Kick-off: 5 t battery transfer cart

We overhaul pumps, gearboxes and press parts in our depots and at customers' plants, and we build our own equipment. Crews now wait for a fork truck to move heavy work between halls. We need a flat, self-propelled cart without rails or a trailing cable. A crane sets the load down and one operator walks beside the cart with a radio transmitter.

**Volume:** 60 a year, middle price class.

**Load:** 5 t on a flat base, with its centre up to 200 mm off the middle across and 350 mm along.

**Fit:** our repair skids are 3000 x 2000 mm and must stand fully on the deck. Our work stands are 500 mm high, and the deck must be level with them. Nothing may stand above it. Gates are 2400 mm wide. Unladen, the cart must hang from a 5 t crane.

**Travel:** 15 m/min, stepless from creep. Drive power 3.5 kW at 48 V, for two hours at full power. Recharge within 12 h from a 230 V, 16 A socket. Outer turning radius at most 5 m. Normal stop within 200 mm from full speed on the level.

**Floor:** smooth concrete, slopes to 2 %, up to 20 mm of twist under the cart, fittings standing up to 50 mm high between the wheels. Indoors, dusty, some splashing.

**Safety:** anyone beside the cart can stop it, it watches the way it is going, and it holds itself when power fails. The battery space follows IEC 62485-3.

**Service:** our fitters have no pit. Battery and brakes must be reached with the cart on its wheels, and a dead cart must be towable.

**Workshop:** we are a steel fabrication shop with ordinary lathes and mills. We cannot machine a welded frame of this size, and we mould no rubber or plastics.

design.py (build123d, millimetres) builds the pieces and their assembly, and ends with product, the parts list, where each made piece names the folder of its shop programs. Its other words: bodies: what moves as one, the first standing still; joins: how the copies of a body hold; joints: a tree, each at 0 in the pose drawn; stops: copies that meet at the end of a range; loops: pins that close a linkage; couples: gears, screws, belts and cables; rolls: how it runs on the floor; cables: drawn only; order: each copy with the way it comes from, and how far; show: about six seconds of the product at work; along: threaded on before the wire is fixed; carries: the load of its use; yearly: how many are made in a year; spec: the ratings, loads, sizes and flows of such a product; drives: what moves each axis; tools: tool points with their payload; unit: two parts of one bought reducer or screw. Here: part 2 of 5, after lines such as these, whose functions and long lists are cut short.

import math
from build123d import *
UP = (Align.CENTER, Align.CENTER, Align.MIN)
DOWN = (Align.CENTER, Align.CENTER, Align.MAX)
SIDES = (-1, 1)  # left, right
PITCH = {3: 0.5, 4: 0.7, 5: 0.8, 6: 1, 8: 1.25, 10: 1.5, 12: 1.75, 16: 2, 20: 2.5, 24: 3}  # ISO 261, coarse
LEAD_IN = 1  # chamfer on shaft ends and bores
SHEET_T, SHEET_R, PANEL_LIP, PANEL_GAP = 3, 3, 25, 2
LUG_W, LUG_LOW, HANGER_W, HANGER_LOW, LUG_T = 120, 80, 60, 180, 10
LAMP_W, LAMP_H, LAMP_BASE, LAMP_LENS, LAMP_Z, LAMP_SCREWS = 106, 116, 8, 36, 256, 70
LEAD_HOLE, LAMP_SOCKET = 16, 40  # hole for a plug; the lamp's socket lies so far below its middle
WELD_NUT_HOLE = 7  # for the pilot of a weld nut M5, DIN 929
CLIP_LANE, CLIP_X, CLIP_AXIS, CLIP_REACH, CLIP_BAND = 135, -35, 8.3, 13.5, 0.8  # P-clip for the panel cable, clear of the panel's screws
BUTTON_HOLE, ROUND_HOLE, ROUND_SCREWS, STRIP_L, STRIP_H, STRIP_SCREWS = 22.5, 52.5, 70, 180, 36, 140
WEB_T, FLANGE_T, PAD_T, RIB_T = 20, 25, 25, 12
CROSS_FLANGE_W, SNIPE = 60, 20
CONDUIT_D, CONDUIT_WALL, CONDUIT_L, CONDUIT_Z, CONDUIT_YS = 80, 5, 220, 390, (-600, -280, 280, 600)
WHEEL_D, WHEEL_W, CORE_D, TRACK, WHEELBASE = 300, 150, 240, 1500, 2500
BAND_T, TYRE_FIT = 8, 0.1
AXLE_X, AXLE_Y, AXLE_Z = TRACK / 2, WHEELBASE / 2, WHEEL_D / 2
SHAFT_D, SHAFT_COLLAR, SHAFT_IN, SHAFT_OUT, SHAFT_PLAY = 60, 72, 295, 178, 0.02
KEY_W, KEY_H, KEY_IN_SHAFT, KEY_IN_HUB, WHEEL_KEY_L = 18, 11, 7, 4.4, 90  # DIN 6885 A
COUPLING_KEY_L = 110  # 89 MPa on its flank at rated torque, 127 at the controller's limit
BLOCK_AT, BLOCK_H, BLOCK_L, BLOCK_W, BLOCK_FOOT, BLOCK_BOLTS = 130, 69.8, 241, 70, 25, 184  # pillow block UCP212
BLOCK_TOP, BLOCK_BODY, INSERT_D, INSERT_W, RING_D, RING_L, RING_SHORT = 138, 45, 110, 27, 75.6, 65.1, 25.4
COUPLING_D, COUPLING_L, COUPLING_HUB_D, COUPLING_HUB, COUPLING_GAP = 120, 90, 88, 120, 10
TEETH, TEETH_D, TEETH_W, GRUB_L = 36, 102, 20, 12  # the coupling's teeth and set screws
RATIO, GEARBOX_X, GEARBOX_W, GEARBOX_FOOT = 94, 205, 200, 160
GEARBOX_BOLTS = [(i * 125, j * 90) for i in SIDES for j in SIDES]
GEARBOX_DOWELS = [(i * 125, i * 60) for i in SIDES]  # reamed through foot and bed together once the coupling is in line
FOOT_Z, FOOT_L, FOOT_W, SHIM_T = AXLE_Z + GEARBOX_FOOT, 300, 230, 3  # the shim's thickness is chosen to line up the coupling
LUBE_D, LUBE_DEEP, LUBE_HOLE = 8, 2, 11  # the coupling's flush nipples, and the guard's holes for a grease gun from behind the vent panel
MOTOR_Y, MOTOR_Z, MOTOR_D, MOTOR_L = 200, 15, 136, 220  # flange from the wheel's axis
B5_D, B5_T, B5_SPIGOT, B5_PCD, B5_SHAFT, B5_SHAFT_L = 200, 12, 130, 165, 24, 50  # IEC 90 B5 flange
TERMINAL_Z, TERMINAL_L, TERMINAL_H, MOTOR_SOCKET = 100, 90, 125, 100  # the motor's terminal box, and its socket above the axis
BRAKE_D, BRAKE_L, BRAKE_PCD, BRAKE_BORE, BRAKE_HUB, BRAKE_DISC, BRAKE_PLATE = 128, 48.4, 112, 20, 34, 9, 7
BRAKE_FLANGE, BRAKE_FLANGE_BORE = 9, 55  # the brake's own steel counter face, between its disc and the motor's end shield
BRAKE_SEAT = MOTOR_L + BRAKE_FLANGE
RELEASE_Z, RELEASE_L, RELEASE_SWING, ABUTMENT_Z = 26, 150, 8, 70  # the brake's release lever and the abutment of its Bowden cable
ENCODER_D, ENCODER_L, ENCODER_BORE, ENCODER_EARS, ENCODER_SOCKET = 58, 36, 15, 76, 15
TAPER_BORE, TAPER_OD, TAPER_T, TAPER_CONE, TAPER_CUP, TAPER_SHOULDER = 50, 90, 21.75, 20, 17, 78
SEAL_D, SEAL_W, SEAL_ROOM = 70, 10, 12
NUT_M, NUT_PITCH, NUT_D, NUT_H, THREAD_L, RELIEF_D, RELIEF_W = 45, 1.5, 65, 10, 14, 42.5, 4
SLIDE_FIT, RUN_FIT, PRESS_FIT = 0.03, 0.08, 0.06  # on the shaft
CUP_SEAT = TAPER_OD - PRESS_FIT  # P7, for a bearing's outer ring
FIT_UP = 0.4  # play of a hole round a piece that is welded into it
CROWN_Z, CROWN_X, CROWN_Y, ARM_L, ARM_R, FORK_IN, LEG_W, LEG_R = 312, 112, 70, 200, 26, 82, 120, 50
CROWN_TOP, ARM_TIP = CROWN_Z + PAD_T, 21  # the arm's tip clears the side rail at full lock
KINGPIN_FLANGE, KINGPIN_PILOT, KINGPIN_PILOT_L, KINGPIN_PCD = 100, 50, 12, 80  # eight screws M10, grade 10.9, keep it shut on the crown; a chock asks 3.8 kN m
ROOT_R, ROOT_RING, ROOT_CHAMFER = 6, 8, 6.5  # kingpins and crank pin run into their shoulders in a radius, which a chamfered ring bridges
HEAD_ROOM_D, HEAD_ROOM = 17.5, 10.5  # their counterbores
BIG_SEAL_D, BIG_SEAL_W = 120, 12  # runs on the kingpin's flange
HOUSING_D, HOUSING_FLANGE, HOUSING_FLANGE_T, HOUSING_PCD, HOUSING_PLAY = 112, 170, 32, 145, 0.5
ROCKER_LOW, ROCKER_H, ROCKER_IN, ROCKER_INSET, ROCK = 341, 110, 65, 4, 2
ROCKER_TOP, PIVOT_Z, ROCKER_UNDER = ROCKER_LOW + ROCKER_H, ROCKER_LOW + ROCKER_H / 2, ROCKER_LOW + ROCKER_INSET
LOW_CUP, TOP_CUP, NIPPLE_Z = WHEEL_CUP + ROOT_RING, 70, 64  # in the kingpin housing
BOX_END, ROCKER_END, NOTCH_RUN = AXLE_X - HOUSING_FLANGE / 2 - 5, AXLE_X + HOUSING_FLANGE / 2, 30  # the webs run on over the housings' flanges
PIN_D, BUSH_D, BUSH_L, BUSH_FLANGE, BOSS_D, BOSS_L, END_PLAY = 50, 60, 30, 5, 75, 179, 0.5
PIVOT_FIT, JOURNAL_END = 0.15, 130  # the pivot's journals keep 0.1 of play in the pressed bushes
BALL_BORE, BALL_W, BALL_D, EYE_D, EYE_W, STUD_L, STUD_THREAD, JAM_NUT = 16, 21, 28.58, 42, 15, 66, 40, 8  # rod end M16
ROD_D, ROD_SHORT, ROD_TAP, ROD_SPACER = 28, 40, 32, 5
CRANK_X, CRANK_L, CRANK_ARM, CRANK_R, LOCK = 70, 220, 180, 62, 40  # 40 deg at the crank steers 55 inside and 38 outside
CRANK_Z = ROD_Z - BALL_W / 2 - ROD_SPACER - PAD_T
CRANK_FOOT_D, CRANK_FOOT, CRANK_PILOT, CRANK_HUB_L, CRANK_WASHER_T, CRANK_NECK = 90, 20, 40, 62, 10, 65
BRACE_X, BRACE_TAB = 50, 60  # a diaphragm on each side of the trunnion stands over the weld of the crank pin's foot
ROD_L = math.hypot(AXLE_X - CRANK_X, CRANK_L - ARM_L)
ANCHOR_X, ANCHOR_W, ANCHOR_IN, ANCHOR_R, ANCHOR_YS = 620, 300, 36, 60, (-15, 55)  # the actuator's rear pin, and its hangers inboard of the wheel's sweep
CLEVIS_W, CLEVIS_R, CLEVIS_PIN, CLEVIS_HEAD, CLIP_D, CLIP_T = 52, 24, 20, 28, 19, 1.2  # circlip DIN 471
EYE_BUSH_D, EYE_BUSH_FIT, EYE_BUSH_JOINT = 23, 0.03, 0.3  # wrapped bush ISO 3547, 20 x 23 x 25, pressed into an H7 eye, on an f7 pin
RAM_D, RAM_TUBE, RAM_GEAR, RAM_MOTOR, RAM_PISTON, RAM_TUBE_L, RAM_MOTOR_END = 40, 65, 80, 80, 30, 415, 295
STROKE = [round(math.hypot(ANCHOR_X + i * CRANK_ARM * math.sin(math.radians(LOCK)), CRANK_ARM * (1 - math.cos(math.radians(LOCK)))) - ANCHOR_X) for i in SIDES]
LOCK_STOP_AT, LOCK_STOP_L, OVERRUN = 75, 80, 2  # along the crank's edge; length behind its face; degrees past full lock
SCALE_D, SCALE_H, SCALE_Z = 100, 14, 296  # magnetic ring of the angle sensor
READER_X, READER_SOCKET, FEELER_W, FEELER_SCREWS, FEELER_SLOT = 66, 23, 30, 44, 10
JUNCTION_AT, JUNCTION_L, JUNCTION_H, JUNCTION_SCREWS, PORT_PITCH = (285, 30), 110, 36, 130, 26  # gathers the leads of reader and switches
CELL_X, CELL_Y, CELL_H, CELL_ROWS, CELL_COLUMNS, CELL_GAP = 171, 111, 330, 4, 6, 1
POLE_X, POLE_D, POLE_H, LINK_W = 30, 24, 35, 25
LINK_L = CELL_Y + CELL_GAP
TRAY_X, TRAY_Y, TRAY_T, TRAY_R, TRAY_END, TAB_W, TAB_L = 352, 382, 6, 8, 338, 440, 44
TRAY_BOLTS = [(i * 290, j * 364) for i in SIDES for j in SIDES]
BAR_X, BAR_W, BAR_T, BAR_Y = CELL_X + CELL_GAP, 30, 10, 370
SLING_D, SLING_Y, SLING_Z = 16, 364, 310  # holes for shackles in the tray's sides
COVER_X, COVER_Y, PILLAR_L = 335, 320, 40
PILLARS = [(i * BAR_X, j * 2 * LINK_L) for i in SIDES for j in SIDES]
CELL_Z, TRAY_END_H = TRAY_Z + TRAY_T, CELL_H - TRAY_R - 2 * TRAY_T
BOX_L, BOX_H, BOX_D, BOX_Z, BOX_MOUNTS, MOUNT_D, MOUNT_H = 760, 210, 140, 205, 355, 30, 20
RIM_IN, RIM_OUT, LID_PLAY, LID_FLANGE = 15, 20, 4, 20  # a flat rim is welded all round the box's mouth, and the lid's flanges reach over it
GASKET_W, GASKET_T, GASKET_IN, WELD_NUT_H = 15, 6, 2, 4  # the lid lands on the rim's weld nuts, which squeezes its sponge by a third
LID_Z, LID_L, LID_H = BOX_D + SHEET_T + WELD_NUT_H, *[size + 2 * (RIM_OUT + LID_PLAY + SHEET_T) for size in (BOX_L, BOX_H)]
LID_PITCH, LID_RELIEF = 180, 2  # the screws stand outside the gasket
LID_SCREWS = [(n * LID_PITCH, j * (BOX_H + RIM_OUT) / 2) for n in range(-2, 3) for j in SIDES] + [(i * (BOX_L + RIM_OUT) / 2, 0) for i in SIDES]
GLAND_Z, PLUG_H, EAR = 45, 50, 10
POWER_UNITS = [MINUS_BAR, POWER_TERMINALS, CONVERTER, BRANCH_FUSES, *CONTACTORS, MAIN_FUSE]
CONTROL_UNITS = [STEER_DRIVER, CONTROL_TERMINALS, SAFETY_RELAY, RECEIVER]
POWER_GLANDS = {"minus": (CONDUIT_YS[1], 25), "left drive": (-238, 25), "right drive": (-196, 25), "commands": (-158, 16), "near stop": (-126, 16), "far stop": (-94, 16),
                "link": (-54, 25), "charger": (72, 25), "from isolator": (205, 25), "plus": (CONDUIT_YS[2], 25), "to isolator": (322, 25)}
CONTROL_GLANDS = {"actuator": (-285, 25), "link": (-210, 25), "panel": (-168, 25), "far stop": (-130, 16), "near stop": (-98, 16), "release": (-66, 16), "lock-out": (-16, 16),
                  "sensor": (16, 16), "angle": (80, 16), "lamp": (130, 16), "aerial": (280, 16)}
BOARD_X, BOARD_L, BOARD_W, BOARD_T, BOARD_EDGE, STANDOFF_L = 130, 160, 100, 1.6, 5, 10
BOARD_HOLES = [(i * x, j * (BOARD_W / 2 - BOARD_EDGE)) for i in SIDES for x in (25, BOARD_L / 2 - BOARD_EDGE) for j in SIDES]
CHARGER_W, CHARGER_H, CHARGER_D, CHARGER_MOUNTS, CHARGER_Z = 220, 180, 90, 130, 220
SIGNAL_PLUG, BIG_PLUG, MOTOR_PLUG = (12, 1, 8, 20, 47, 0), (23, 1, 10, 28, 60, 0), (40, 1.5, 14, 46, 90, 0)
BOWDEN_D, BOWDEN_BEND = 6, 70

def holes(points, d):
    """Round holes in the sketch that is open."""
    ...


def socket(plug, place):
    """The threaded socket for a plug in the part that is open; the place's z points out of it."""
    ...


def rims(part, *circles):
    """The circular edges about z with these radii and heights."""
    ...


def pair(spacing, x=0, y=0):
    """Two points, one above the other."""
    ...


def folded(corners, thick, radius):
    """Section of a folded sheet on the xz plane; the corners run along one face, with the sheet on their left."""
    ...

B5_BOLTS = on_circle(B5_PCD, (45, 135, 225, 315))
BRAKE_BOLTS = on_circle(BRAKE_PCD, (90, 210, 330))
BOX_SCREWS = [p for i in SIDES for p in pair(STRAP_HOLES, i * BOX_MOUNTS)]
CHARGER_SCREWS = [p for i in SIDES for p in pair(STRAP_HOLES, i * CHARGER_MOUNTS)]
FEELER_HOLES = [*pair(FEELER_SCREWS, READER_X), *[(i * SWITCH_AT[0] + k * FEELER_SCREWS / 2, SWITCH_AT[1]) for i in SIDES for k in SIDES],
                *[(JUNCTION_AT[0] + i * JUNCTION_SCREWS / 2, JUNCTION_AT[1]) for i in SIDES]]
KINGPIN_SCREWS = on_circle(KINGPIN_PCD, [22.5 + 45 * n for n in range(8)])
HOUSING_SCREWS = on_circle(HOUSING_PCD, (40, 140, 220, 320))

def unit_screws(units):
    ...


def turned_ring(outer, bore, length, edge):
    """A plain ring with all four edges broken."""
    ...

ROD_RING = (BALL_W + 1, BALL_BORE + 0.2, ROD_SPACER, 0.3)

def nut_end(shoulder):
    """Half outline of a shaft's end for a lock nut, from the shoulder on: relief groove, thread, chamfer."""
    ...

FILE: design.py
# ---------------------------------------------------------------- forks and rocking beam


def make_fork_crown():
    """The fork's top plate with its steering arm."""
    with BuildPart() as crown:
        with BuildSketch():
            RectangleRounded(2 * CROWN_X, 2 * CROWN_Y, 10)
            Polygon((-2 * ARM_R, -CROWN_Y), (-ARM_TIP, -ARM_L), (ARM_TIP, -ARM_L), (2 * ARM_R, -CROWN_Y), align=None)
            with Locations((0, -ARM_L)):
                Circle(ARM_TIP)
            holes([(0, 0)], KINGPIN_PILOT)
            holes([(0, -ARM_L)], BALL_BORE)
        extrude(amount=PAD_T)
        chamfer(rims(crown, (KINGPIN_PILOT / 2, PAD_T)), LEAD_IN)
        with Locations(*[Location(p, (180, 0, 0)) for p in KINGPIN_SCREWS]):
            CounterBoreHole(11 / 2, HEAD_ROOM_D / 2, HEAD_ROOM)
    return crown.part


def make_fork_leg():
    """The axle's bore is the origin. The legs are welded 0.3 wide of the wheel's collars, and the axle's nut draws them in, as drawn."""
    with BuildPart() as leg:
        with BuildSketch():
            Polygon((-LEG_R, 0), (LEG_R, 0), (LEG_W / 2, CROWN_Z - AXLE_Z), (-LEG_W / 2, CROWN_Z - AXLE_Z), align=None)
            Circle(LEG_R)
            holes([(0, 0)], TAPER_BORE)
        extrude(amount=WEB_T)
        chamfer(rims(leg, (TAPER_BORE / 2, WEB_T)), LEAD_IN)
    return leg.part


KINGPIN_SHOULDER = ROCKER_LOW + SEAL_ROOM - CROWN_TOP
KINGPIN_NUT = ROCKER_LOW + TOP_CUP + TAPER_T - CROWN_TOP


def make_kingpin():
    """Its flange is screwed to the crown on z = 0, and is the seal's land and the seat of the ring under the lower bearing."""
    radius, flange, pilot = (TAPER_BORE - SLIDE_FIT) / 2, KINGPIN_FLANGE / 2, (KINGPIN_PILOT - SLIDE_FIT) / 2
    with BuildPart() as pin:
        with BuildSketch(Plane.XZ):
            Polygon((0, -KINGPIN_PILOT_L), (pilot, -KINGPIN_PILOT_L), (pilot, 0), (flange, 0), (flange, KINGPIN_SHOULDER), (radius, KINGPIN_SHOULDER),
                    (radius, KINGPIN_NUT - 2), *nut_end(KINGPIN_NUT - 2), align=None)
        revolve(axis=Axis.Z)
        fillet(rims(pin, (radius, KINGPIN_SHOULDER)), ROOT_R)
        chamfer(rims(pin, (pilot, -KINGPIN_PILOT_L), (flange, 0), (flange, KINGPIN_SHOULDER), (radius, KINGPIN_NUT - 2)), LEAD_IN)
        with Locations(*KINGPIN_SCREWS):
            Hole(10 / 2)
    return pin.part


SHOULDER_RING = (BOSS_D, TAPER_BORE + 0.1, ROOT_RING, LEAD_IN / 2)


def make_shoulder_ring():
    """The chamfered face lies on a pin's shoulder, clear of its radius; the face on z = 0 takes the bearing or bush."""
    outer, bore, length, edge = SHOULDER_RING
    with BuildPart() as ring:
        Cylinder(outer / 2, length, align=UP)
        Hole(bore / 2)
        chamfer(rims(ring, (bore / 2, length)), ROOT_CHAMFER)
        chamfer(rims(ring, (bore / 2, 0), (outer / 2, 0), (outer / 2, length)), edge)
    return ring.part


SEAL_SEAT, SEAL_SEAT_L = BIG_SEAL_D - PRESS_FIT, BIG_SEAL_W + 2


def make_kingpin_housing():
    """Goes up through the rocking beam's seat plate, on which its flange bears."""
    with BuildPart() as housing:
        Cylinder(HOUSING_D / 2, ROCKER_H, align=UP)
        Cylinder(HOUSING_FLANGE / 2, HOUSING_FLANGE_T, align=UP)
        Hole(TAPER_SHOULDER / 2)
        Cylinder(SEAL_SEAT / 2, SEAL_SEAT_L, align=UP, mode=Mode.SUBTRACT)
        Cylinder(CUP_SEAT / 2, LOW_CUP, align=UP, mode=Mode.SUBTRACT)
        with Locations((0, 0, TOP_CUP)):
            Cylinder(CUP_SEAT / 2, ROCKER_H, align=UP, mode=Mode.SUBTRACT)
        chamfer(rims(housing, (HOUSING_FLANGE / 2, 0), (HOUSING_FLANGE / 2, HOUSING_FLANGE_T), (HOUSING_D / 2, ROCKER_H),
                     (SEAL_SEAT / 2, 0), (CUP_SEAT / 2, SEAL_SEAT_L), (CUP_SEAT / 2, ROCKER_H)), LEAD_IN)
        with Locations(*HOUSING_SCREWS):
            Hole(12 / 2)
        with Locations(Location((HOUSING_D / 2, 0, NIPPLE_Z), (0, 90, 0))):  # grease way
            Cylinder(5 / 2, HOUSING_D / 2, align=DOWN, mode=Mode.SUBTRACT)
            Cylinder(6 / 2, 10, align=DOWN, mode=Mode.SUBTRACT)
    return housing.part


def make_rocker_web():
    low, top = -ROCKER_H / 2, ROCKER_H / 2
    notch = low + HOUSING_FLANGE_T + 2
    half = [(BOX_END, low), (BOX_END + NOTCH_RUN, notch), (ROCKER_END, notch), (ROCKER_END, top)]
    with BuildPart() as web:
        with BuildSketch() as outline:
            Polygon(*half, *[(-x, y) for x, y in reversed(half)], align=None)
            fillet(outline.vertices(), 10)
            holes([(0, 0)], BOSS_D + FIT_UP)
        extrude(amount=WEB_T)
    return web.part


def rocker_flange(lower):
    """Lies between the webs."""
    with BuildPart() as flange:
        with BuildSketch():
            Rectangle(2 * BOX_END, 2 * ROCKER_IN)
            if lower:
                holes([(0, 0)], CRANK_PILOT + FIT_UP)
                holes(FEELER_HOLES, 5)
            else:
                holes([(i * AXLE_X / 2, 0) for i in SIDES], RIB_T)  # vents
                with Locations(*[(i * BRACE_X, 0) for i in SIDES]):  # the diaphragms' tabs are welded in these slots
                    Rectangle(WEB_T + 2 * FIT_UP, BRACE_TAB + 2 * FIT_UP, mode=Mode.SUBTRACT)
        extrude(amount=RIB_T)
    return flange.part


def make_rocker_top_flange():
    return rocker_flange(False)


def make_rocker_low_flange():
    return rocker_flange(True)


ROCKER_CLEAR = ROCKER_H - 2 * (ROCKER_INSET + RIB_T)  # between the flanges


def make_rocker_end():
    """Closes the box between its webs and flanges."""
    with BuildPart() as end:
        with BuildSketch():
            Rectangle(2 * ROCKER_IN, ROCKER_CLEAR)
        extrude(amount=RIB_T)
    return end.part


def make_rocker_diaphragm():
    """Hands the crank pin's moment, 2.5 kN m at full lock, to both webs and the top flange. It is welded to low flange and webs while the box is open."""
    with BuildPart() as plate:
        with BuildSketch() as outline:
            Rectangle(2 * ROCKER_IN, ROCKER_CLEAR)
            chamfer(outline.vertices(), SNIPE / 2)  # clears the long welds
            Rectangle(BRACE_TAB, (ROCKER_CLEAR + RIB_T) / 2, align=(Align.CENTER, Align.MIN))
        extrude(amount=WEB_T)
    return plate.part


def make_housing_seat():
    """Lies between the webs' ends; the kingpin's axis is the origin."""
    with BuildPart() as seat:
        with BuildSketch():
            with Locations((BOX_END - AXLE_X, 0)):
                Rectangle(ROCKER_END - BOX_END, 2 * ROCKER_IN, align=(Align.MIN, Align.CENTER))
            holes([(0, 0)], HOUSING_D + HOUSING_PLAY)
            holes(HOUSING_SCREWS, 13.5)
        extrude(amount=WEB_T)
        chamfer(rims(seat, ((HOUSING_D + HOUSING_PLAY) / 2, WEB_T)), LEAD_IN)
    return seat.part


def make_crank_hub():
    return turned_ring(BOSS_D, BUSH_D, CRANK_HUB_L, LEAD_IN)


def make_pivot_pin():
    """Welded through the rocking beam; both journals and both thrust faces are turned on the one piece."""
    radius = (PIN_D - PIVOT_FIT) / 2
    with BuildPart() as pin:
        Cylinder(BOSS_D / 2, BOSS_L)
        Cylinder(radius, 2 * JOURNAL_END)
        chamfer(rims(pin, *[(r, i * z) for r, z in ((BOSS_D / 2, BOSS_L / 2), (radius, JOURNAL_END)) for i in SIDES]), LEAD_IN)
    return pin.part


# ---------------------------------------------------------------- steering linkage

JOURNAL_L = ROOT_RING + CRANK_HUB_L + 2 * BUSH_FLANGE + END_PLAY


def make_crank_pin():
    """Hangs from the rocking beam's underside, z = 0."""
    radius, end = (PIN_D - RUN_FIT) / 2, -CRANK_FOOT - JOURNAL_L
    with BuildPart() as pin:
        Cylinder(CRANK_PILOT / 2, RIB_T - 2, align=UP)
        Cylinder(CRANK_FOOT_D / 2, CRANK_FOOT, align=DOWN)
        Cylinder(radius, -end, align=DOWN)
        fillet(rims(pin, (radius, -CRANK_FOOT)), ROOT_R)
        chamfer(rims(pin, (CRANK_PILOT / 2, RIB_T - 2), (CRANK_FOOT_D / 2, -CRANK_FOOT), (radius, end)), LEAD_IN)
        with Locations((0, 0, end)):
            Cylinder(12 / 2, 28, align=UP, mode=Mode.SUBTRACT)
            Cylinder(10.2 / 2, 34, align=UP, mode=Mode.SUBTRACT)
    return pin.part


def make_crank_washer():
    with BuildPart() as washer:
        with BuildSketch():
            Circle(BOSS_D / 2)
            holes([(0, 0)], 13.5)
        extrude(amount=CRANK_WASHER_T)
    return washer.part


def make_bell_crank():
    tips = [(i * CRANK_X, -CRANK_L) for i in SIDES]
    with BuildPart() as crank:
        with BuildSketch():
            Polygon((-CRANK_R, 0), (-CRANK_X - ARM_R, -CRANK_L), (-CRANK_X, -CRANK_L - ARM_R), (CRANK_X, -CRANK_L - ARM_R), (CRANK_X + ARM_R, -CRANK_L), (CRANK_R, 0),
                    (CLEVIS_R, CRANK_ARM - CRANK_NECK), (CLEVIS_R, CRANK_ARM), (-CLEVIS_R, CRANK_ARM), (-CLEVIS_R, CRANK_ARM - CRANK_NECK), align=None)
            Circle(CRANK_R)
            with Locations(*tips):
                Circle(ARM_R)
            with Locations((0, CRANK_ARM)):
                Circle(CLEVIS_R)
            holes([(0, 0)], BOSS_D + FIT_UP)
            holes(tips, BALL_BORE)
            holes([(0, CRANK_ARM)], EYE_BUSH_D)
        extrude(amount=PAD_T)
        chamfer(rims(crank, (EYE_BUSH_D / 2, PAD_T)), LEAD_IN / 2)
    return crank.part


def make_tie_rod():
    half = ROD_L / 2 - ROD_SHORT
    with BuildPart() as rod:
        Cylinder(ROD_D / 2, 2 * half)
        with Locations((0, 0, -half), (0, 0, half)):
            Cylinder(BALL_BORE / 2, 2 * ROD_TAP, mode=Mode.SUBTRACT)
            Cylinder((BALL_BORE - PITCH[BALL_BORE]) / 2, 2 * (ROD_TAP + 8), mode=Mode.SUBTRACT)
    return rod.part


def make_rod_spacer():
    return turned_ring(*ROD_RING)


def make_anchor_lug():
    """Takes the actuator's rear pin, which is the origin."""
    back, neck = ANCHOR_YS[0] - WEB_T - 10 - CRANK_ARM, ANCHOR_YS[1] + 10 - CRANK_ARM
    throat = (CLEVIS_R + 20, -2 * CLEVIS_R - 4)
    with BuildPart() as lug:
        with BuildSketch() as outline:
            Polygon((-CLEVIS_R, 0), (-CLEVIS_R, -2 * CLEVIS_R), (ANCHOR_IN, (back + neck) / 2 + WEB_T), (ANCHOR_IN, back), (ANCHOR_IN + ANCHOR_W, back), (ANCHOR_IN + ANCHOR_W, neck),
                    throat, (CLEVIS_R, 0), align=None)
            fillet(outline.vertices().sort_by_distance(throat)[0], ANCHOR_R)
            Circle(CLEVIS_R)
            holes([(0, 0)], EYE_BUSH_D)
        extrude(amount=PAD_T)
        chamfer(rims(lug, (EYE_BUSH_D / 2, PAD_T)), LEAD_IN / 2)
    return lug.part


def make_anchor_hanger():
    with BuildPart() as hanger:
        with BuildSketch():
            Rectangle(ANCHOR_W - SNIPE, ROCKER_UNDER - CRANK_Z - PAD_T, align=(Align.CENTER, Align.MAX))
        extrude(amount=WEB_T)
    return hanger.part


def make_lock_stop():
    """Stands edge on to the crank, which meets it at x = 0."""
    high = ROCKER_UNDER - CRANK_Z
    with BuildPart() as stop:
        with BuildSketch():
            Polygon((0, 0), (0, -high), (LOCK_STOP_L / 2, -high), (LOCK_STOP_L, -SNIPE), (LOCK_STOP_L, 0), align=None)
        extrude(amount=WEB_T)
    return stop.part


CLIP_Z = -CLEVIS_W - 0.3


def make_clevis_pin():
    """The head's underside is on z = 0."""
    radius, end = (CLEVIS_PIN - SLIDE_FIT) / 2, CLIP_Z - 6
    with BuildPart() as pin:
        Cylinder(CLEVIS_HEAD / 2, 5, align=UP)
        Cylinder(radius, -end, align=DOWN)
        chamfer(rims(pin, (CLEVIS_HEAD / 2, 5), (radius, end)), LEAD_IN)
        with BuildSketch(Plane.XY.offset(CLIP_Z)):  # groove for a circlip DIN 471
            Circle(CLEVIS_PIN)
            Circle(CLIP_D / 2, mode=Mode.SUBTRACT)
        extrude(amount=-CLIP_T - 0.1, mode=Mode.SUBTRACT)
    return pin.part


# ---------------------------------------------------------------- battery tray and boxes


def make_battery_tray():
    with BuildPart() as tray:
        top = TRAY_T + CELL_H
        extrude(folded([(-TRAY_X, top), (-TRAY_X, 0), (TRAY_X, 0), (TRAY_X, top)], TRAY_T, TRAY_R), amount=TRAY_Y, both=True)
        with Locations(*TRAY_BOLTS):
            Hole(13.5 / 2)
        with Locations(*[Location((0, j * SLING_Y, SLING_Z), (0, 90, 0)) for j in SIDES]):
            Hole(SLING_D / 2)
    return tray.part


def make_tray_end():
    """Its outer face is on z = TRAY_T; x is the height above the tray's floor, and the tab folds outward at the top."""
    with BuildPart() as end:
        with BuildSketch() as outline:
            Rectangle(TRAY_END_H, 2 * (TRAY_X - TRAY_T), align=(Align.MIN, Align.CENTER))
            chamfer(outline.vertices().group_by(Axis.X)[0], TRAY_R)
        extrude(amount=TRAY_T)
        extrude(folded([(TRAY_END_H, 0), (CELL_H, 0), (CELL_H, TAB_L)], TRAY_T, TRAY_R), amount=TAB_W / 2, both=True)
        with Locations(*[Location((CELL_H, i * BAR_X, BAR_Y - TRAY_END), (0, 90, 0)) for i in SIDES]):
            Cylinder(6 / 2, TRAY_T, align=DOWN, mode=Mode.SUBTRACT)
    return end.part


def make_clamp_bar():
    with BuildPart() as bar:
        with BuildSketch():
            RectangleRounded(BAR_W, 2 * TRAY_Y, 3)
            holes(pair(2 * BAR_Y), 6.6)
            holes([(0, y) for x, y in PILLARS if x > 0], 5)
        extrude(amount=BAR_T)
    return bar.part


def make_pole_cover():
    """Keeps tools and the hatch off the live links."""
    with BuildPart() as cover:
        with BuildSketch():
            RectangleRounded(2 * COVER_X, 2 * COVER_Y, 10)
            holes(PILLARS, 6)
        extrude(amount=SHEET_T)
    return cover.part


def make_cell_link():
    with BuildPart() as link:
        with BuildSketch():
            SlotCenterToCenter(LINK_L, LINK_W)
            holes([(i * LINK_L / 2, 0) for i in SIDES], 9)
        extrude(amount=SHEET_T)
    return link.part


def box_base(glands):
    """Back, top and bottom of a box, with the holes for its mounts and cables. The screws through its back are set in thread sealant."""
    side = BOX_H / 2
    with BuildPart() as base:
        section = folded([(-side, BOX_D), (-side, 0), (side, 0), (side, BOX_D)], SHEET_T, SHEET_R)
        extrude(Rot(0, 0, 90) * section, amount=BOX_L / 2, both=True)
        with Locations(*BOX_SCREWS):
            Cylinder(9 / 2, SHEET_T, align=UP, mode=Mode.SUBTRACT)
        for x, d in glands.values():
            with Locations(Location((x, side, GLAND_Z), (90, 0, 0))):
                Cylinder((d + 0.5) / 2, SHEET_T, align=UP, mode=Mode.SUBTRACT)
    return base.part


def make_power_box():
    with BuildPart() as box:
        add(box_base(POWER_GLANDS))
        with Locations(*unit_screws(POWER_UNITS)):
            Cylinder(WELD_NUT_HOLE / 2, SHEET_T, align=UP, mode=Mode.SUBTRACT)
    return box.part


def make_control_box():
    with BuildPart() as box:
        add(box_base(CONTROL_GLANDS))
        with Locations(*unit_screws(CONTROL_UNITS)):
            Cylinder(WELD_NUT_HOLE / 2, SHEET_T, align=UP, mode=Mode.SUBTRACT)
        with Locations(*[(BOARD_X + x, y) for x, y in BOARD_HOLES]):
            Cylinder(3 / 2, SHEET_T, align=UP, mode=Mode.SUBTRACT)
    return box.part


def make_box_end():
    """Fills a box's section and is welded tight; y is the distance from the box's back."""
    with BuildPart() as end:
        with BuildSketch() as outline:
            with Locations((0, SHEET_T)):
                Rectangle(BOX_H - 2 * SHEET_T, BOX_D - SHEET_T, align=(Align.CENTER, Align.MIN))
            fillet(outline.vertices().group_by(Axis.Y)[0], SHEET_R)
        extrude(amount=SHEET_T)
    return end.part


def box_frame(inner, outer):
    """A closed band that follows the box's mouth, from so far outside its walls to so far."""
    with BuildSketch() as band:
        RectangleRounded(BOX_L + 2 * outer, BOX_H + 2 * outer, 8)
        RectangleRounded(BOX_L + 2 * inner, BOX_H + 2 * inner, 5, mode=Mode.SUBTRACT)
    return band.sketch


def make_box_rim():
    """One unbroken face for the gasket."""
    with BuildPart() as rim:
        extrude(box_frame(-RIM_IN, RIM_OUT), amount=SHEET_T)
        with Locations(*LID_SCREWS):
            Hole(WELD_NUT_HOLE / 2)
    return rim.part


def make_lid_gasket():
    """Closed-cell EPDM sponge, cut in one piece and stuck into the lid; drawn unsqueezed."""
    with BuildPart() as gasket:
        extrude(box_frame(GASKET_IN - RIM_IN, GASKET_IN - RIM_IN + GASKET_W), amount=GASKET_T)
    return gasket.part


LID_FLAT = [size - 2 * (SHEET_T + SHEET_R) for size in (LID_L, LID_H)]  # between the bends


def make_box_lid():
    """A pan whose flanges shed water past the gasket; its outer face is on z = 0."""
    with BuildPart() as lid:
        with BuildSketch():
            Rectangle(*LID_FLAT)
        extrude(amount=SHEET_T)
        for turn, size, across in ((0, LID_L, LID_FLAT[1]), (90, LID_H, LID_FLAT[0])):
            section = folded([(-size / 2, LID_FLANGE), (-size / 2, 0), (size / 2, 0), (size / 2, LID_FLANGE)], SHEET_T, SHEET_R)
            extrude(Rot(0, 0, turn) * section, amount=across / 2 - LID_RELIEF, both=True)
        with Locations(*LID_SCREWS):
            Hole(5.5 / 2)
    return lid.part


def make_control_board():
    with BuildPart() as board:
        with BuildSketch():
            Rectangle(BOARD_L, BOARD_W)
            holes(BOARD_HOLES, 3.2)
        extrude(amount=BOARD_T)
    return board.part


# ---------------------------------------------------------------- bought: tyres, bearings, seals, couplings


def make_tread():
    with BuildPart() as tread:
        with BuildSketch(Plane.XZ) as section:
            with Locations((CORE_D / 2 + BAND_T, 0)):
                Rectangle((WHEEL_D - CORE_D) / 2 - BAND_T, WHEEL_W, align=(Align.MIN, Align.CENTER))
            fillet(section.vertices().group_by(Axis.X)[-1], 8)
        revolve(axis=Axis.Z)
    return tread.part


def make_tyre_band():
    bore = (CORE_D - TYRE_FIT) / 2
    with BuildPart() as band:
        Cylinder(CORE_D / 2 + BAND_T, WHEEL_W)
        Hole(bore)
        chamfer(rims(band, *[(bore, i * WHEEL_W / 2) for i in SIDES]), 2 * LEAD_IN)
    return band.part


def make_pillow_block_housing():
    """The foot seats on z = 0, the shaft lies along y, the grub screws are at -y."""
    hub = BLOCK_TOP - BLOCK_H
    with BuildPart() as housing:
        with BuildSketch():
            RectangleRounded(BLOCK_L, BLOCK_W, 0.3 * BLOCK_W)
        extrude(amount=BLOCK_FOOT)
        fillet(housing.edges().group_by(Axis.Z)[-1], 2)
        with BuildSketch(Plane.XZ):
            with Locations((0, BLOCK_H)):
                Circle(hub)
            Polygon((-1.12 * hub, BLOCK_FOOT / 2), (1.12 * hub, BLOCK_FOOT / 2), (hub, BLOCK_H), (-hub, BLOCK_H), align=None)
        extrude(amount=BLOCK_BODY / 2, both=True)
        with Locations(Pos(0, 0, BLOCK_H) * Rot(0, 40, 0)):  # grease nipple
            Cylinder(3.5, hub + 3, align=UP)
            Cylinder(2.2, hub + 7, align=UP)
        with Locations((0, 0, BLOCK_H)):
            Sphere(INSERT_D / 2 + 0.2, mode=Mode.SUBTRACT)  # the insert swivels in this seat
        with Locations((0, BLOCK_BODY / 2, BLOCK_H)):
            Box(INSERT_W + 0.6, BLOCK_BODY, INSERT_D + 0.4, mode=Mode.SUBTRACT)  # the insert goes in here, turned on edge
        Box(1.7 * hub, BLOCK_W - 14, 0.6 * BLOCK_FOOT, mode=Mode.SUBTRACT)
        with BuildSketch():
            with Locations(*[(i * BLOCK_BOLTS / 2, 0) for i in SIDES]):
                SlotOverall(25, 20)
        extrude(amount=BLOCK_FOOT, mode=Mode.SUBTRACT)
    return housing.part


def make_pillow_block_outer_ring():
    with BuildPart() as ring:
        Sphere(INSERT_D / 2)
        Cylinder(INSERT_D, INSERT_W, mode=Mode.INTERSECT)
        Cylinder(RING_D / 2 + 0.05, INSERT_W, mode=Mode.SUBTRACT)
        with Locations(*[(0, 0, i * INSERT_W / 2) for i in SIDES]):
            Cylinder(0.2 * RING_D + 0.3 * INSERT_D, 2.4, mode=Mode.SUBTRACT)  # the seals lie a little deep
    return Location((0, 0, BLOCK_H), (90, 0, 0)) * ring.part


def make_pillow_block_inner_ring():
    with BuildPart() as ring:
        Cylinder(RING_D / 2, RING_L, align=UP)
        chamfer(ring.edges().filter_by(GeomType.CIRCLE), 0.6)
        Cylinder(SHAFT_D / 2, 3 * RING_L, mode=Mode.SUBTRACT)
        for turn in (80, -160):  # grub screws
            side = Pos(0, 0, RING_L - 10) * Rot(0, 0, turn) * Pos(RING_D / 2, 0, 0) * Rot(0, 90, 0)
            with Locations(side):
                Cylinder(10 / 2, 1.6, mode=Mode.SUBTRACT)
            with BuildSketch(Plane(side)):
                RegularPolygon(5 / 2, 6, major_radius=False)
            extrude(amount=-3, mode=Mode.SUBTRACT)
    return Location((0, RING_SHORT, BLOCK_H), (90, 0, 0)) * ring.part


def make_taper_outer_ring():
    """Its back lies on z = 0."""
    with BuildPart() as ring:
        Cylinder(TAPER_OD / 2, TAPER_CUP, align=UP)
        fillet(rims(ring, (TAPER_OD / 2, 0)), 1.5)
        Cone(36.74, 41.61, TAPER_CUP, align=UP, mode=Mode.SUBTRACT)
    return ring.part


def make_taper_inner_ring():
    """With its set of rollers; its back lies at z = TAPER_T."""
    front = TAPER_T - TAPER_CONE
    with BuildPart() as ring:
        with BuildSketch(Plane.XZ):
            Polygon((TAPER_BORE / 2, front), (30, front), (30, 4.5), (37.4, 2.6), (41.2, 15.8), (SEAL_D / 2, 17.8), (SEAL_D / 2, TAPER_T), (TAPER_BORE / 2, TAPER_T), align=None)
        revolve(axis=Axis.Z)
        fillet(rims(ring, (TAPER_BORE / 2, TAPER_T)), 1.5)
    return ring.part


def make_lip_seal(bore, outer, wide):
    """The air side lies on z = 0."""
    r, out = bore / 2, outer / 2
    with BuildPart() as seal:
        with BuildSketch(Plane.XZ):
            Polygon((r + 2.2, 0), (out - 0.7, 0), (out, 1), (out, wide - 1), (out - 0.7, wide), (out - 2.8, wide), (out - 2.8, 2.8), (r + 3, 2.8),
                    (r + 3.6, wide - 0.5), (r + 2.3, wide - 0.5), (r, wide - 2.8), (r + 2, 2.8), align=None)
        revolve(axis=Axis.Z)
    return seal.part


def make_bush():
    """The flange's underside is on z = 0."""
    radius = (BUSH_D + PRESS_FIT) / 2
    with BuildPart() as bush:
        Cylinder(radius, BUSH_L, align=DOWN)
        Cylinder(BOSS_D / 2, BUSH_FLANGE, align=UP)
        Hole(PIN_D / 2)
        chamfer(rims(bush, (radius, -BUSH_L), (PIN_D / 2, -BUSH_L), (PIN_D / 2, BUSH_FLANGE)), LEAD_IN)
    return bush.part


def make_eye_bush():
    """A rolled strip with a butt joint, which lies toward -y, off the line of the actuator's force."""
    radius = (EYE_BUSH_D + EYE_BUSH_FIT) / 2
    with BuildPart() as bush:
        Cylinder(radius, PAD_T, align=UP)
        chamfer(bush.edges().filter_by(GeomType.CIRCLE), LEAD_IN, LEAD_IN * math.tan(math.radians(20)), reference=bush.faces().filter_by(GeomType.CYLINDER)[0])
        Hole(CLEVIS_PIN / 2)
        chamfer(rims(bush, (CLEVIS_PIN / 2, 0), (CLEVIS_PIN / 2, PAD_T)), 0.3)
        Box(EYE_BUSH_JOINT, EYE_BUSH_D, PAD_T, align=(Align.CENTER, Align.MAX, Align.MIN), mode=Mode.SUBTRACT)
    return bush.part


def make_end_cover():
    with BuildPart() as cover:
        Cylinder(TAPER_OD / 2, SEAL_W, align=DOWN)
        chamfer(rims(cover, (TAPER_OD / 2, -SEAL_W)), 0.7)
        with Locations((0, 0, -2)):
            Cylinder(TAPER_OD / 2 - 3, SEAL_W, align=DOWN, mode=Mode.SUBTRACT)
    return cover.part

def make_lock_nut():
    with BuildPart() as nut:
        with BuildSketch():
            Circle(NUT_D / 2)
            with PolarLocations(NUT_D / 2, 4):
                Rectangle(5, 6, mode=Mode.SUBTRACT)
            holes([(0, 0)], NUT_M)
        extrude(amount=NUT_H)
    return nut.part


def make_grease_nipple():
    with BuildPart() as nipple:
        with BuildSketch(Plane.XZ):
            Polygon((0, -5.5), (2.4, -5.5), (3, -4.9), (3, 3), (2.45, 4.4), (2.45, 5.8), (3.25, 6.8), (3.25, 7.9), (1.6, 10.5), (0, 10.5), align=None)
        revolve(axis=Axis.Z)
        with BuildSketch():
            RegularPolygon(7 / 2, 6, major_radius=False, rotation=30)
        extrude(amount=3)
        with Locations((0, 0, 10.5)):
            Cylinder(1, 1, mode=Mode.SUBTRACT)
            with Locations((0, 0, -0.9)):
                Sphere(0.9)  # the ball that closes it
        with Locations((0, 0, 3)):
            Cylinder(1.25, 8.5, align=DOWN, mode=Mode.SUBTRACT)
    return nipple.part


def make_key(length):
    with BuildPart() as key:
        with BuildSketch():
            SlotOverall(length, KEY_W)
        extrude(amount=KEY_H)
        chamfer(key.edges().group_by(Axis.Z)[0] + key.edges().group_by(Axis.Z)[-1], 0.5)
    return key.part


def coupling_teeth():
    with BuildSketch() as teeth:
        Circle(TEETH_D / 2 - 4)
        with PolarLocations(TEETH_D / 2 - 3, TEETH):
            Rectangle(6, 4)
    return teeth.sketch


def make_coupling_hub():
    """The toothed end is on z = 0."""
    with BuildPart() as hub:
        Cylinder(COUPLING_HUB_D / 2, COUPLING_HUB, align=DOWN)
        extrude(coupling_teeth(), amount=-TEETH_W)
        Hole(SHAFT_D / 2)
        chamfer(rims(hub, (COUPLING_HUB_D / 2, -COUPLING_HUB), (SHAFT_D / 2, -COUPLING_HUB)), LEAD_IN)
        Box(SHAFT_D / 2 + KEY_IN_HUB, KEY_W, COUPLING_HUB, align=(Align.MIN, Align.CENTER, Align.MAX), mode=Mode.SUBTRACT)
        with Locations(Location((0, 0, -COUPLING_HUB / 2), (0, -90, 0))):
            Cylinder(10 / 2, COUPLING_D, align=UP, mode=Mode.SUBTRACT)
    return hub.part


def make_coupling_sleeve():
    """A rib between the hubs keeps it in the middle."""
    with BuildPart() as sleeve:
        Cylinder(COUPLING_D / 2, COUPLING_L)
        Hole(COUPLING_HUB_D / 2 - 4)
        chamfer(rims(sleeve, *[(COUPLING_D / 2, i * COUPLING_L / 2) for i in SIDES]), 2 * LEAD_IN)
        for way in SIDES:
            extrude(Pos(0, 0, way * (COUPLING_GAP / 2 - 1)) * coupling_teeth(), amount=way * COUPLING_L / 2, mode=Mode.SUBTRACT)
        with Locations(*[Location((0, j * COUPLING_D / 2, 0), (-j * 90, 0, 0)) for j in SIDES]):  # funnel nipples, DIN 3405
            Cone(LUBE_D / 2 - LUBE_DEEP, LUBE_D / 2, LUBE_DEEP, align=DOWN, mode=Mode.SUBTRACT)
    return sleeve.part


# ---------------------------------------------------------------- bought: gearmotor

GEARBOX_BOSS, GEAR_D, INPUT_RING = GEARBOX_W / 2 + 10, 150, 25
CASE_AT, CASE_L, CASE_H, CASE_R, CASE_WALL = (25, 22.5), 270, 225, 45, 12
GEARBOX_REACH = AXLE_X - SHAFT_IN - COUPLING_GAP - GEARBOX_X
ON_MOTOR, ON_ENCODER = Pos(0, MOTOR_SOCKET, TERMINAL_Z + TERMINAL_L / 2), Location((-ENCODER_D / 2, 0, ENCODER_SOCKET), (0, -90, 0))  # sockets


def make_gearbox_case():
    """The output's axis is x; the motor's flange looks toward +y and the feet are on top."""
    with BuildPart() as case:
        with BuildSketch(Plane.YZ):
            with Locations(CASE_AT):
                RectangleRounded(CASE_L, CASE_H, CASE_R)
            with Locations((0, GEARBOX_FOOT - PAD_T)):
                Rectangle(200, 50, align=(Align.CENTER, Align.MAX))
        extrude(amount=GEARBOX_W / 2, both=True)
        with BuildSketch(Plane.XY.offset(GEARBOX_FOOT - PAD_T)):
            RectangleRounded(FOOT_L, FOOT_W, 15)
            holes(GEARBOX_BOLTS, 17.5)
            holes(GEARBOX_DOWELS, 10)
        extrude(amount=PAD_T)
        Cylinder(65, 2 * GEARBOX_BOSS, rotation=(0, 90, 0))
        flange = Plane(origin=(0, MOTOR_Y, MOTOR_Z), x_dir=(1, 0, 0), z_dir=(0, 1, 0))
        with Locations(flange):
            Cylinder(MOTOR_D / 2 + 2, 70, align=DOWN)
            Cylinder(B5_D / 2, B5_T + 4, align=DOWN)
            Cylinder(B5_SPIGOT / 2, 4, align=DOWN, mode=Mode.SUBTRACT)
            Cylinder(50.2 / 2, 80, align=DOWN, mode=Mode.SUBTRACT)
            with Locations((0, 0, -INPUT_RING)):
                Cylinder(80.2 / 2, 16.1, mode=Mode.SUBTRACT)
            with Locations(*B5_BOLTS):
                Cylinder(10 / 2, B5_T + 4, align=DOWN, mode=Mode.SUBTRACT)
        with BuildSketch(Plane.YZ):
            with Locations(CASE_AT):
                RectangleRounded(CASE_L - 2 * CASE_WALL, CASE_H - 2 * CASE_WALL, CASE_R - CASE_WALL)
        extrude(amount=GEARBOX_W / 2 - CASE_WALL, both=True, mode=Mode.SUBTRACT)
        Cylinder(SHAFT_D / 2 + 0.05, 2 * GEARBOX_BOSS, rotation=(0, 90, 0), mode=Mode.SUBTRACT)
    return case.part


def make_gearbox_output():
    """Output shaft along z, with the last wheel."""
    with BuildPart() as shaft:
        with Locations((0, 0, -GEARBOX_BOSS)):
            Cylinder((SHAFT_D - SHAFT_PLAY) / 2, GEARBOX_BOSS + GEARBOX_REACH, align=UP)
        Cylinder(GEAR_D / 2, 50)
        chamfer(rims(shaft, ((SHAFT_D - SHAFT_PLAY) / 2, GEARBOX_REACH), (GEAR_D / 2, -25), (GEAR_D / 2, 25)), LEAD_IN)
        with BuildSketch(Plane.YZ.offset(SHAFT_D / 2 - KEY_IN_SHAFT)):
            with Locations((0, GEARBOX_REACH - COUPLING_HUB / 2)):
                SlotOverall(COUPLING_KEY_L, KEY_W, rotation=90)
        extrude(amount=KEY_IN_SHAFT, mode=Mode.SUBTRACT)
    return shaft.part


def make_gearbox_input():
    """Hollow input shaft with the first pinion; the motor's flange is on z = 0."""
    with BuildPart() as shaft:
        with Locations((0, 0, -5)):
            Cylinder(50 / 2, MOTOR_Y - GEAR_D / 2 - 5.3, align=DOWN)
        with Locations((0, 0, -INPUT_RING)):
            Cylinder(80 / 2, 16)  # its bearing
        Cylinder(B5_SHAFT / 2, B5_SHAFT_L + 2, align=DOWN, mode=Mode.SUBTRACT)
        Box(8, B5_SHAFT / 2 + 3.3, B5_SHAFT_L + 2, align=(Align.CENTER, Align.MIN, Align.MAX), mode=Mode.SUBTRACT)
    return shaft.part


def make_motor_stator():
    """The flange seats on z = 0; the brake sits on the far end."""
    with BuildPart() as motor:
        Cylinder(B5_SPIGOT / 2, 3.5, align=DOWN)
        chamfer(rims(motor, (B5_SPIGOT / 2, -3.5)), LEAD_IN)
        with BuildSketch():
            Circle(B5_D / 2)
            holes(B5_BOLTS, 11)
        extrude(amount=B5_T)
        Cylinder(MOTOR_D / 2, MOTOR_L, align=UP)
        with BuildSketch(Plane.XY.offset(35)):  # cooling ribs
            with PolarLocations(MOTOR_D / 2, 16, start_angle=11.25):
                Rectangle(10, 5)
        extrude(amount=MOTOR_L - 55)
        with Locations((0, MOTOR_D / 2 - 8, TERMINAL_Z)):
            Box(76, TERMINAL_H - MOTOR_D / 2 + 8, TERMINAL_L, align=(Align.CENTER, Align.MIN, Align.CENTER))
        socket(MOTOR_PLUG, ON_MOTOR)
        with Locations((0, 0, MOTOR_L / 2)):
            Cylinder(81 / 2, MOTOR_L - 56, mode=Mode.SUBTRACT)
        Hole(25.1 / 2)
        with Locations(*[(x, y, MOTOR_L) for x, y in BRAKE_BOLTS]):
            Cylinder(6 / 2, 16, align=DOWN, mode=Mode.SUBTRACT)
    return motor.part


def make_motor_rotor():
    """With the keys for gearbox and brake."""
    with BuildPart() as rotor:
        Cylinder(B5_SHAFT / 2, B5_SHAFT_L, align=DOWN)
        chamfer(rims(rotor, (B5_SHAFT / 2, -B5_SHAFT_L)), LEAD_IN)
        for d, length in ((25, BRAKE_SEAT), (BRAKE_BORE, BRAKE_SEAT + BRAKE_L), (ENCODER_BORE, BRAKE_SEAT + BRAKE_L + ENCODER_L)):
            Cylinder(d / 2, length, align=UP)
        with Locations((0, 0, MOTOR_L / 2)):
            Cylinder(80 / 2, MOTOR_L - 60)
        with Locations((0, 0, -B5_SHAFT_L / 2 - 2)):
            Box(8, B5_SHAFT / 2 + 3, 40, align=(Align.CENTER, Align.MIN, Align.CENTER))
        with Locations((0, 0, BRAKE_SEAT + 10)):
            Box(6, BRAKE_BORE / 2 + 2.5, 18, align=(Align.CENTER, Align.MIN, Align.CENTER))
    return rotor.part


def make_brake_flange():
    """Its ground face is on z = 0; the brake's screws clamp it to the motor."""
    with BuildPart() as flange:
        with BuildSketch():
            Circle(BRAKE_D / 2)
            holes([(0, 0)], BRAKE_FLANGE_BORE)
            holes(BRAKE_BOLTS, 6.4)
        extrude(amount=-BRAKE_FLANGE)
    return flange.part


def make_brake_body():
    """Coil body on three sleeves, with the armature plate, the release lever's pins and the cable's abutment; the disc rubs on the flange at z = 0."""
    with BuildPart() as brake:
        with BuildSketch(Plane.XY.offset(BRAKE_DISC)):
            Circle(BRAKE_D / 2 - 0.5)
        extrude(amount=BRAKE_PLATE)
        with Locations((0, 0, BRAKE_L)):
            Cylinder(BRAKE_D / 2, BRAKE_L - BRAKE_DISC - BRAKE_PLATE, align=DOWN)
        chamfer(rims(brake, (BRAKE_D / 2, BRAKE_L)), 1.3)
        with Locations(*BRAKE_BOLTS):
            Cylinder(10 / 2, BRAKE_DISC, align=UP)
            Hole(6.4 / 2)
        Hole(BRAKE_HUB / 2 + 0.5)
        with Locations(*[(x, y, BRAKE_L) for x, y in pair(ENCODER_EARS)]):
            Cylinder(5 / 2, 10, align=DOWN, mode=Mode.SUBTRACT)
        with Locations(*[Location((0, j * (BRAKE_D / 2 - 1), RELEASE_Z), (-j * 90, 0, 0)) for j in SIDES]):
            Cylinder(8 / 2, 10, align=UP)
        with BuildSketch(Plane.XZ):
            Polygon((40, BRAKE_L), (58, BRAKE_L), (70, ABUTMENT_Z), (RELEASE_L + 10, ABUTMENT_Z), (RELEASE_L + 10, ABUTMENT_Z + 6), (40, ABUTMENT_Z + 6), align=None)
        extrude(amount=10, both=True)
        with Locations((RELEASE_L, 0, ABUTMENT_Z)):
            Cylinder(BOWDEN_D / 2 + 1, 6, align=UP, mode=Mode.SUBTRACT)
    return brake.part


def make_release_lever():
    """A yoke round the coil body; drawn toward the abutment, it lifts the armature plate. Its inner links aren't drawn"""
    inner = BRAKE_D / 2 + 2
    with BuildPart() as lever:
        with BuildSketch(Plane.XY.offset(RELEASE_Z)):
            Circle(inner + 6)
            with Locations((RELEASE_L + 8, 0)):
                Rectangle(RELEASE_L, 12, align=(Align.MAX, Align.CENTER))
            Circle(inner, mode=Mode.SUBTRACT)
            with Locations((-8, 0)):
                Rectangle(BRAKE_D, 2 * BRAKE_D, align=(Align.MAX, Align.CENTER), mode=Mode.SUBTRACT)
        extrude(amount=6, both=True)
        with Locations(Location((0, 0, RELEASE_Z), (90, 0, 0))):
            Hole(8.1 / 2)
    return lever.part


def make_brake_disc():
    with BuildPart() as disc:
        Cylinder(BRAKE_PCD / 2 - 6, BRAKE_DISC, align=UP)
        Cylinder(BRAKE_HUB / 2, 20, align=UP)
        Hole(BRAKE_BORE / 2)
        Box(6, BRAKE_BORE / 2 + 2.8, 20, align=(Align.CENTER, Align.MIN, Align.MIN), mode=Mode.SUBTRACT)
    return disc.part


def make_encoder_case():
    with BuildPart() as case:
        with BuildSketch():  # spring tether
            SlotCenterToCenter(ENCODER_EARS, 16, rotation=90)
            holes(pair(ENCODER_EARS), 5.5)
        extrude(amount=2)
        Cylinder(ENCODER_D / 2, ENCODER_L - 8, align=UP)
        Hole(ENCODER_BORE / 2 + 3.05)
        socket(SIGNAL_PLUG, ON_ENCODER)
    return case.part


def make_encoder_hub():
    with BuildPart() as hub:
        Cylinder(ENCODER_BORE / 2 + 3, ENCODER_L, align=UP)
        with Locations((0, 0, ENCODER_L)):
            Cylinder(ENCODER_BORE, 7, align=DOWN)  # clamping ring
        Hole(ENCODER_BORE / 2)
    return hub.part


# ---------------------------------------------------------------- bought: steering


def make_rod_end_body():
    """The ball's centre is the origin; its bore runs along y and the stud points to -z."""
    neck, pitch = -(BALL_D + EYE_D) / 4, PITCH[BALL_BORE]
    with BuildPart() as body:
        Cylinder(EYE_D / 2, EYE_W, rotation=(90, 0, 0))
        fillet(body.edges().filter_by(GeomType.CIRCLE), 0.15 * EYE_W)
        with BuildSketch(Plane.XZ):
            Polygon((0, neck), (0.58 * BALL_BORE, neck), (0.56 * BALL_BORE, -EYE_D / 2 - pitch), (BALL_BORE / 2, STUD_THREAD - STUD_L), (BALL_BORE / 2, pitch - STUD_L),
                    (BALL_BORE / 2 - 0.7 * pitch, -STUD_L), (0, -STUD_L), align=None)
        revolve(axis=Axis.Z)
        with Locations(*[Location((0, j * EYE_W / 2, 0), (90, 0, 0)) for j in SIDES]):
            Cylinder(0.35 * BALL_D + 0.15 * EYE_D, 0.1 * EYE_W, mode=Mode.SUBTRACT)  # the race lies a little below the eye's faces
        Sphere(BALL_D / 2 + 0.03, mode=Mode.SUBTRACT)
    return body.part


def make_rod_end_ball():
    with BuildPart() as ball:
        Sphere(BALL_D / 2)
        Box(BALL_D, BALL_W, BALL_D, mode=Mode.INTERSECT)
        Cylinder(BALL_BORE / 2, BALL_W, rotation=(90, 0, 0), mode=Mode.SUBTRACT)
    return ball.part


def clevis(way, throat):
    """A fork round the origin that takes a 25 mm lug; its root lies toward way along x."""
    root = way * (throat + 12)
    with BuildPart() as fork:
        with BuildSketch():
            Circle(CLEVIS_R)
            with Locations((root / 2, 0)):
                Rectangle(abs(root), 2 * CLEVIS_R)
            holes([(0, 0)], CLEVIS_PIN)
        extrude(amount=CLEVIS_W / 2, both=True)
        Box(2 * throat, 2 * throat, PAD_T + 1, mode=Mode.SUBTRACT)
    return fork.part


RAM_BORE_FROM = 130  # the nut runs from here to the tube's end cap
ON_ACTUATOR, ON_READER = Location((RAM_MOTOR_END, 0, -RAM_MOTOR), (0, 90, 0)), Location((0, -FEELER_W / 2, -READER_SOCKET), (90, 0, 0))  # sockets


def make_actuator_housing():
    """The rear pin is the origin and the tube lies along x; the motor hangs below it."""
    with BuildPart() as housing:
        add(clevis(1, 50))
        with BuildSketch(Plane.YZ.offset(60)):
            with Locations((0, -RAM_MOTOR / 2)):
                SlotCenterToCenter(RAM_MOTOR, RAM_GEAR, rotation=90)
        extrude(amount=65)
        with BuildSketch(Plane.YZ.offset(125)):
            with Locations((0, -RAM_MOTOR)):
                Circle(RAM_GEAR / 2 - 2)
        extrude(amount=RAM_MOTOR_END - 125)
        socket(BIG_PLUG, ON_ACTUATOR)
        with BuildSketch(Plane.YZ.offset(60)):  # a spanner on this hexagon steers a dead cart
            with Locations((0, -RAM_MOTOR)):
                RegularPolygon(13 / 2, 6, major_radius=False)
        extrude(amount=-14)
        with BuildSketch(Plane.YZ.offset(125)):
            Circle(RAM_TUBE / 2)
        extrude(amount=RAM_TUBE_L - 125)
        with BuildSketch(Plane.YZ.offset(RAM_BORE_FROM)):
            Circle(RAM_D / 2 + 5.1)
        extrude(amount=STROKE[1] - STROKE[0] + RAM_PISTON, mode=Mode.SUBTRACT)
        with BuildSketch(Plane.YZ.offset(RAM_BORE_FROM)):
            Circle(RAM_D / 2 + 0.05)
        extrude(amount=RAM_TUBE_L, mode=Mode.SUBTRACT)
    return housing.part


def make_actuator_rod():
    """The front pin is the origin."""
    nut = RAM_BORE_FROM - STROKE[0] - ANCHOR_X
    with BuildPart() as rod:
        add(clevis(-1, 64))
        with BuildSketch(Plane.YZ.offset(nut)):
            Circle(RAM_D / 2)
        extrude(amount=-nut - 70)
        with BuildSketch(Plane.YZ.offset(nut)):
            Circle(RAM_D / 2 + 5)
        extrude(amount=RAM_PISTON)
    return rod.part


def make_circlip(groove, thick, band, lug, wide, gap, eye):
    """DIN 471; it sits on the groove's floor and thins toward its lugs."""
    inner, across = groove / 2, (gap + wide) / 2
    with BuildPart() as clip:
        with BuildSketch() as flat:
            with Locations((0, 0.2 * band)):
                Circle(inner + 0.8 * band)
            with Locations(*[(i * across, -0.6 * inner) for i in SIDES]):
                Rectangle(wide, inner + lug, align=(Align.CENTER, Align.MAX))
            Circle(inner + lug, mode=Mode.INTERSECT)
            Circle(inner, mode=Mode.SUBTRACT)
            Rectangle(gap, inner + 2 * lug, align=(Align.CENTER, Align.MAX), mode=Mode.SUBTRACT)
            fillet(flat.vertices(), 0.15 * band)
            holes([(i * across, -math.sqrt((inner + lug - eye) ** 2 - across**2)) for i in SIDES], eye)
        extrude(amount=thick)
    return clip.part


def make_angle_ring():
    with BuildPart() as ring:
        Cylinder(SCALE_D / 2, SCALE_H, align=UP)
        Hole(BOSS_D / 2)
        with Locations(Location((0, 0, SCALE_H / 2), (0, -90, 0))):
            Cylinder(5 / 2, SCALE_D, align=UP, mode=Mode.SUBTRACT)
    return ring.part


def feeler(reach):
    """A sensor that hangs by its flange from z = 0; it is set in the slots."""
    with BuildPart() as sensor:
        with BuildSketch():
            RectangleRounded(FEELER_W, FEELER_SCREWS + 14, 3)
            with Locations(*pair(FEELER_SCREWS)):
                SlotCenterToCenter(FEELER_SLOT, 5.5, mode=Mode.SUBTRACT)
        extrude(amount=-4)
        Box(FEELER_W, FEELER_W, reach, align=DOWN)
    return sensor.part


def make_angle_reader():
    with BuildPart() as reader:
        add(feeler(ROCKER_UNDER - SCALE_Z))
        socket(SIGNAL_PLUG, ON_READER)
    return reader.part


def make_limit_switch():
    return feeler(ROCKER_UNDER - CRANK_Z - PAD_T - 4)


ON_JUNCTION = [Pos((n - 1.5) * PORT_PITCH, 0) * ON_READER for n in range(4)]  # sockets for right switch, reader, left switch and the cable to the board


def make_junction_box():
    """Hangs by its flange from z = 0."""
    with BuildPart() as box:
        with BuildSketch():
            RectangleRounded(JUNCTION_SCREWS + 2 * EAR, FEELER_W, 3)
            holes([(i * JUNCTION_SCREWS / 2, 0) for i in SIDES], 5.5)
        extrude(amount=-4)
        Box(JUNCTION_L, FEELER_W, JUNCTION_H, align=DOWN)
        for port in ON_JUNCTION:
            socket(SIGNAL_PLUG, port)
    return box.part


# ---------------------------------------------------------------- bought: battery and electrics


def make_cell():
    with BuildPart() as cell:
        Box(CELL_X, CELL_Y, CELL_H, align=UP)
        chamfer(cell.edges().group_by(Axis.Z)[0], 6)
        with Locations(*[(i * POLE_X, 0, CELL_H) for i in SIDES]):
            Cylinder(POLE_D / 2, POLE_H, align=UP)
            with Locations((0, 0, POLE_H)):
                Cylinder(8 / 2, 16, align=DOWN, mode=Mode.SUBTRACT)
        with Locations((0, 32, CELL_H)):
            Cylinder(12, 8, align=UP)  # valve
    return cell.part


def make_cable_lug():
    with BuildPart() as lug:
        with BuildSketch():
            with Locations((6, 0)):
                SlotOverall(32, 20)
            holes([(0, 0)], 8.4)
        extrude(amount=SHEET_T)
        with Locations(Location((16, 0, 7), (0, 90, 0))):
            Cylinder(7, 24, align=UP)
    return lug.part


def eared_unit(size, ribs=0):
    """A unit that is screwed to a box's back by an ear above and below."""
    x, wide, high, deep = size
    with BuildPart() as unit:
        with BuildSketch():
            RectangleRounded(wide, high + 4 * EAR, 4)
            holes(pair(high + 2 * EAR), 5.5)
        extrude(amount=SHEET_T)
        with BuildSketch():
            RectangleRounded(wide, high, 4)
        extrude(amount=deep)
        if ribs:
            with Locations(*[(i * wide / 2, 0, 10 + 8 * k) for i in SIDES for k in range(ribs)]):
                Box(12, high, 4, mode=Mode.SUBTRACT)
    return unit.part


def make_charger():
    with BuildPart() as charger:
        with BuildSketch():
            RectangleRounded(2 * CHARGER_MOUNTS + 30, CHARGER_H, 6)
            holes(CHARGER_SCREWS, 9)
        extrude(amount=SHEET_T)
        Box(CHARGER_W, CHARGER_H, CHARGER_D, align=UP)
        with Locations((0, 0, CHARGER_D)):
            with GridLocations(20, 1, 10, 1):
                Box(10, CHARGER_H, 15, align=DOWN, mode=Mode.SUBTRACT)
    return charger.part


def make_rubber_mount():
    with BuildPart() as mount:
        Cylinder(MOUNT_D / 2, MOUNT_H, align=UP)
        Cylinder(8 / 2, 10, align=DOWN)
        with Locations((0, 0, MOUNT_H)):
            Cylinder(8 / 2, 9, align=DOWN, mode=Mode.SUBTRACT)
    return mount.part


def make_grommet(d):
    """Sits in a web from z = 0 to its thickness."""
    with BuildPart() as grommet:
        with BuildSketch(Plane.XZ):
            r, lip = d / 2, 4
            Polygon((r - 6, -lip), (r + lip, -lip), (r + lip, 0), (r, 0), (r, WEB_T), (r + lip, WEB_T), (r + lip - 2, WEB_T + lip), (r - 6, WEB_T + lip), align=None)
        revolve(axis=Axis.Z)
    return grommet.part


def make_gland(d, flats, high):
    with BuildPart() as gland:
        with BuildSketch():
            RegularPolygon(flats / 2, 6, major_radius=False)
        extrude(amount=high - 10)
        Cylinder(flats / 2 - 1, high, align=UP)
        fillet(rims(gland, (flats / 2 - 1, high)), 3)
        Cylinder(d / 2, 10, align=DOWN)
        Hole((d - 7) / 2)
    return gland.part


def make_conduit_bush():
    """Guards the cut edge of a conduit, which lies on z = 0."""
    bore = CONDUIT_D / 2 - CONDUIT_WALL
    with BuildPart() as bush:
        Cylinder(CONDUIT_D / 2, 3, align=UP)
        Cylinder(bore + 0.2, 12, align=DOWN)
        Hole(bore - 2)
        fillet(rims(bush, (bore - 2, 3)), 2)
    return bush.part


def make_plug(size):
    """Its ring screws into a socket on z = 0; an angled one's cable leaves toward +x. Pins and key aren't drawn"""
    d, pitch, reach, grip, length, arm = size
    with BuildPart() as plug:
        Cylinder(d / 2, reach, align=DOWN)
        Cylinder(grip / 2, length + grip / 2 if arm else length, align=UP)
        chamfer(plug.edges().group_by(Axis.Z)[0] + plug.edges().group_by(Axis.Z)[-1], grip / 20)
        if arm:
            with Locations(Location((0, 0, length), (0, 90, 0))):
                Cylinder(grip / 2 - 1, arm, align=UP)
    return plug.part


def make_battery_socket():
    with BuildPart() as body:
        with BuildSketch():
            RegularPolygon(30 / 2, 6, major_radius=False)
        extrude(amount=8)
        Cylinder(25 / 2, 12, align=DOWN)
        Cylinder(18 / 2, 32, align=UP)
        Box(11, 4, 32, align=(Align.MIN, Align.CENTER, Align.MIN))  # key
    return body.part


def make_battery_plug():
    """Latches on the socket; the cable leaves toward +x."""
    with BuildPart() as plug:
        with Locations((0, 0, 8)):
            Cylinder(15, PLUG_H + 4, align=UP)
        with Locations(Location((0, 0, PLUG_H), (0, 90, 0))):
            Cylinder(11, 35, align=UP)
        Cylinder(18 / 2, 32, align=UP, mode=Mode.SUBTRACT)
        Box(11, 4, 32, align=(Align.MIN, Align.CENTER, Align.MIN), mode=Mode.SUBTRACT)
    return plug.part


ON_LAMP, ON_SENSOR = (Location((0, y, 0), (180, 0, 0)) for y in (-LAMP_SOCKET, 0))  # sockets
ON_AERIAL, ON_STRIP = Location((0, 0, -13), (180, 0, 0)), Location((STRIP_L / 2, 0, -SHEET_T - LUG_T - CLIP_AXIS), (0, 90, 0))


def lamp_outline(corner):
    with BuildSketch() as outline:
        Rectangle(LAMP_W, LAMP_H)
        fillet(outline.vertices().group_by(Axis.Y)[-1], 46)
        fillet(outline.vertices().group_by(Axis.Y)[0], corner)
    return outline.sketch
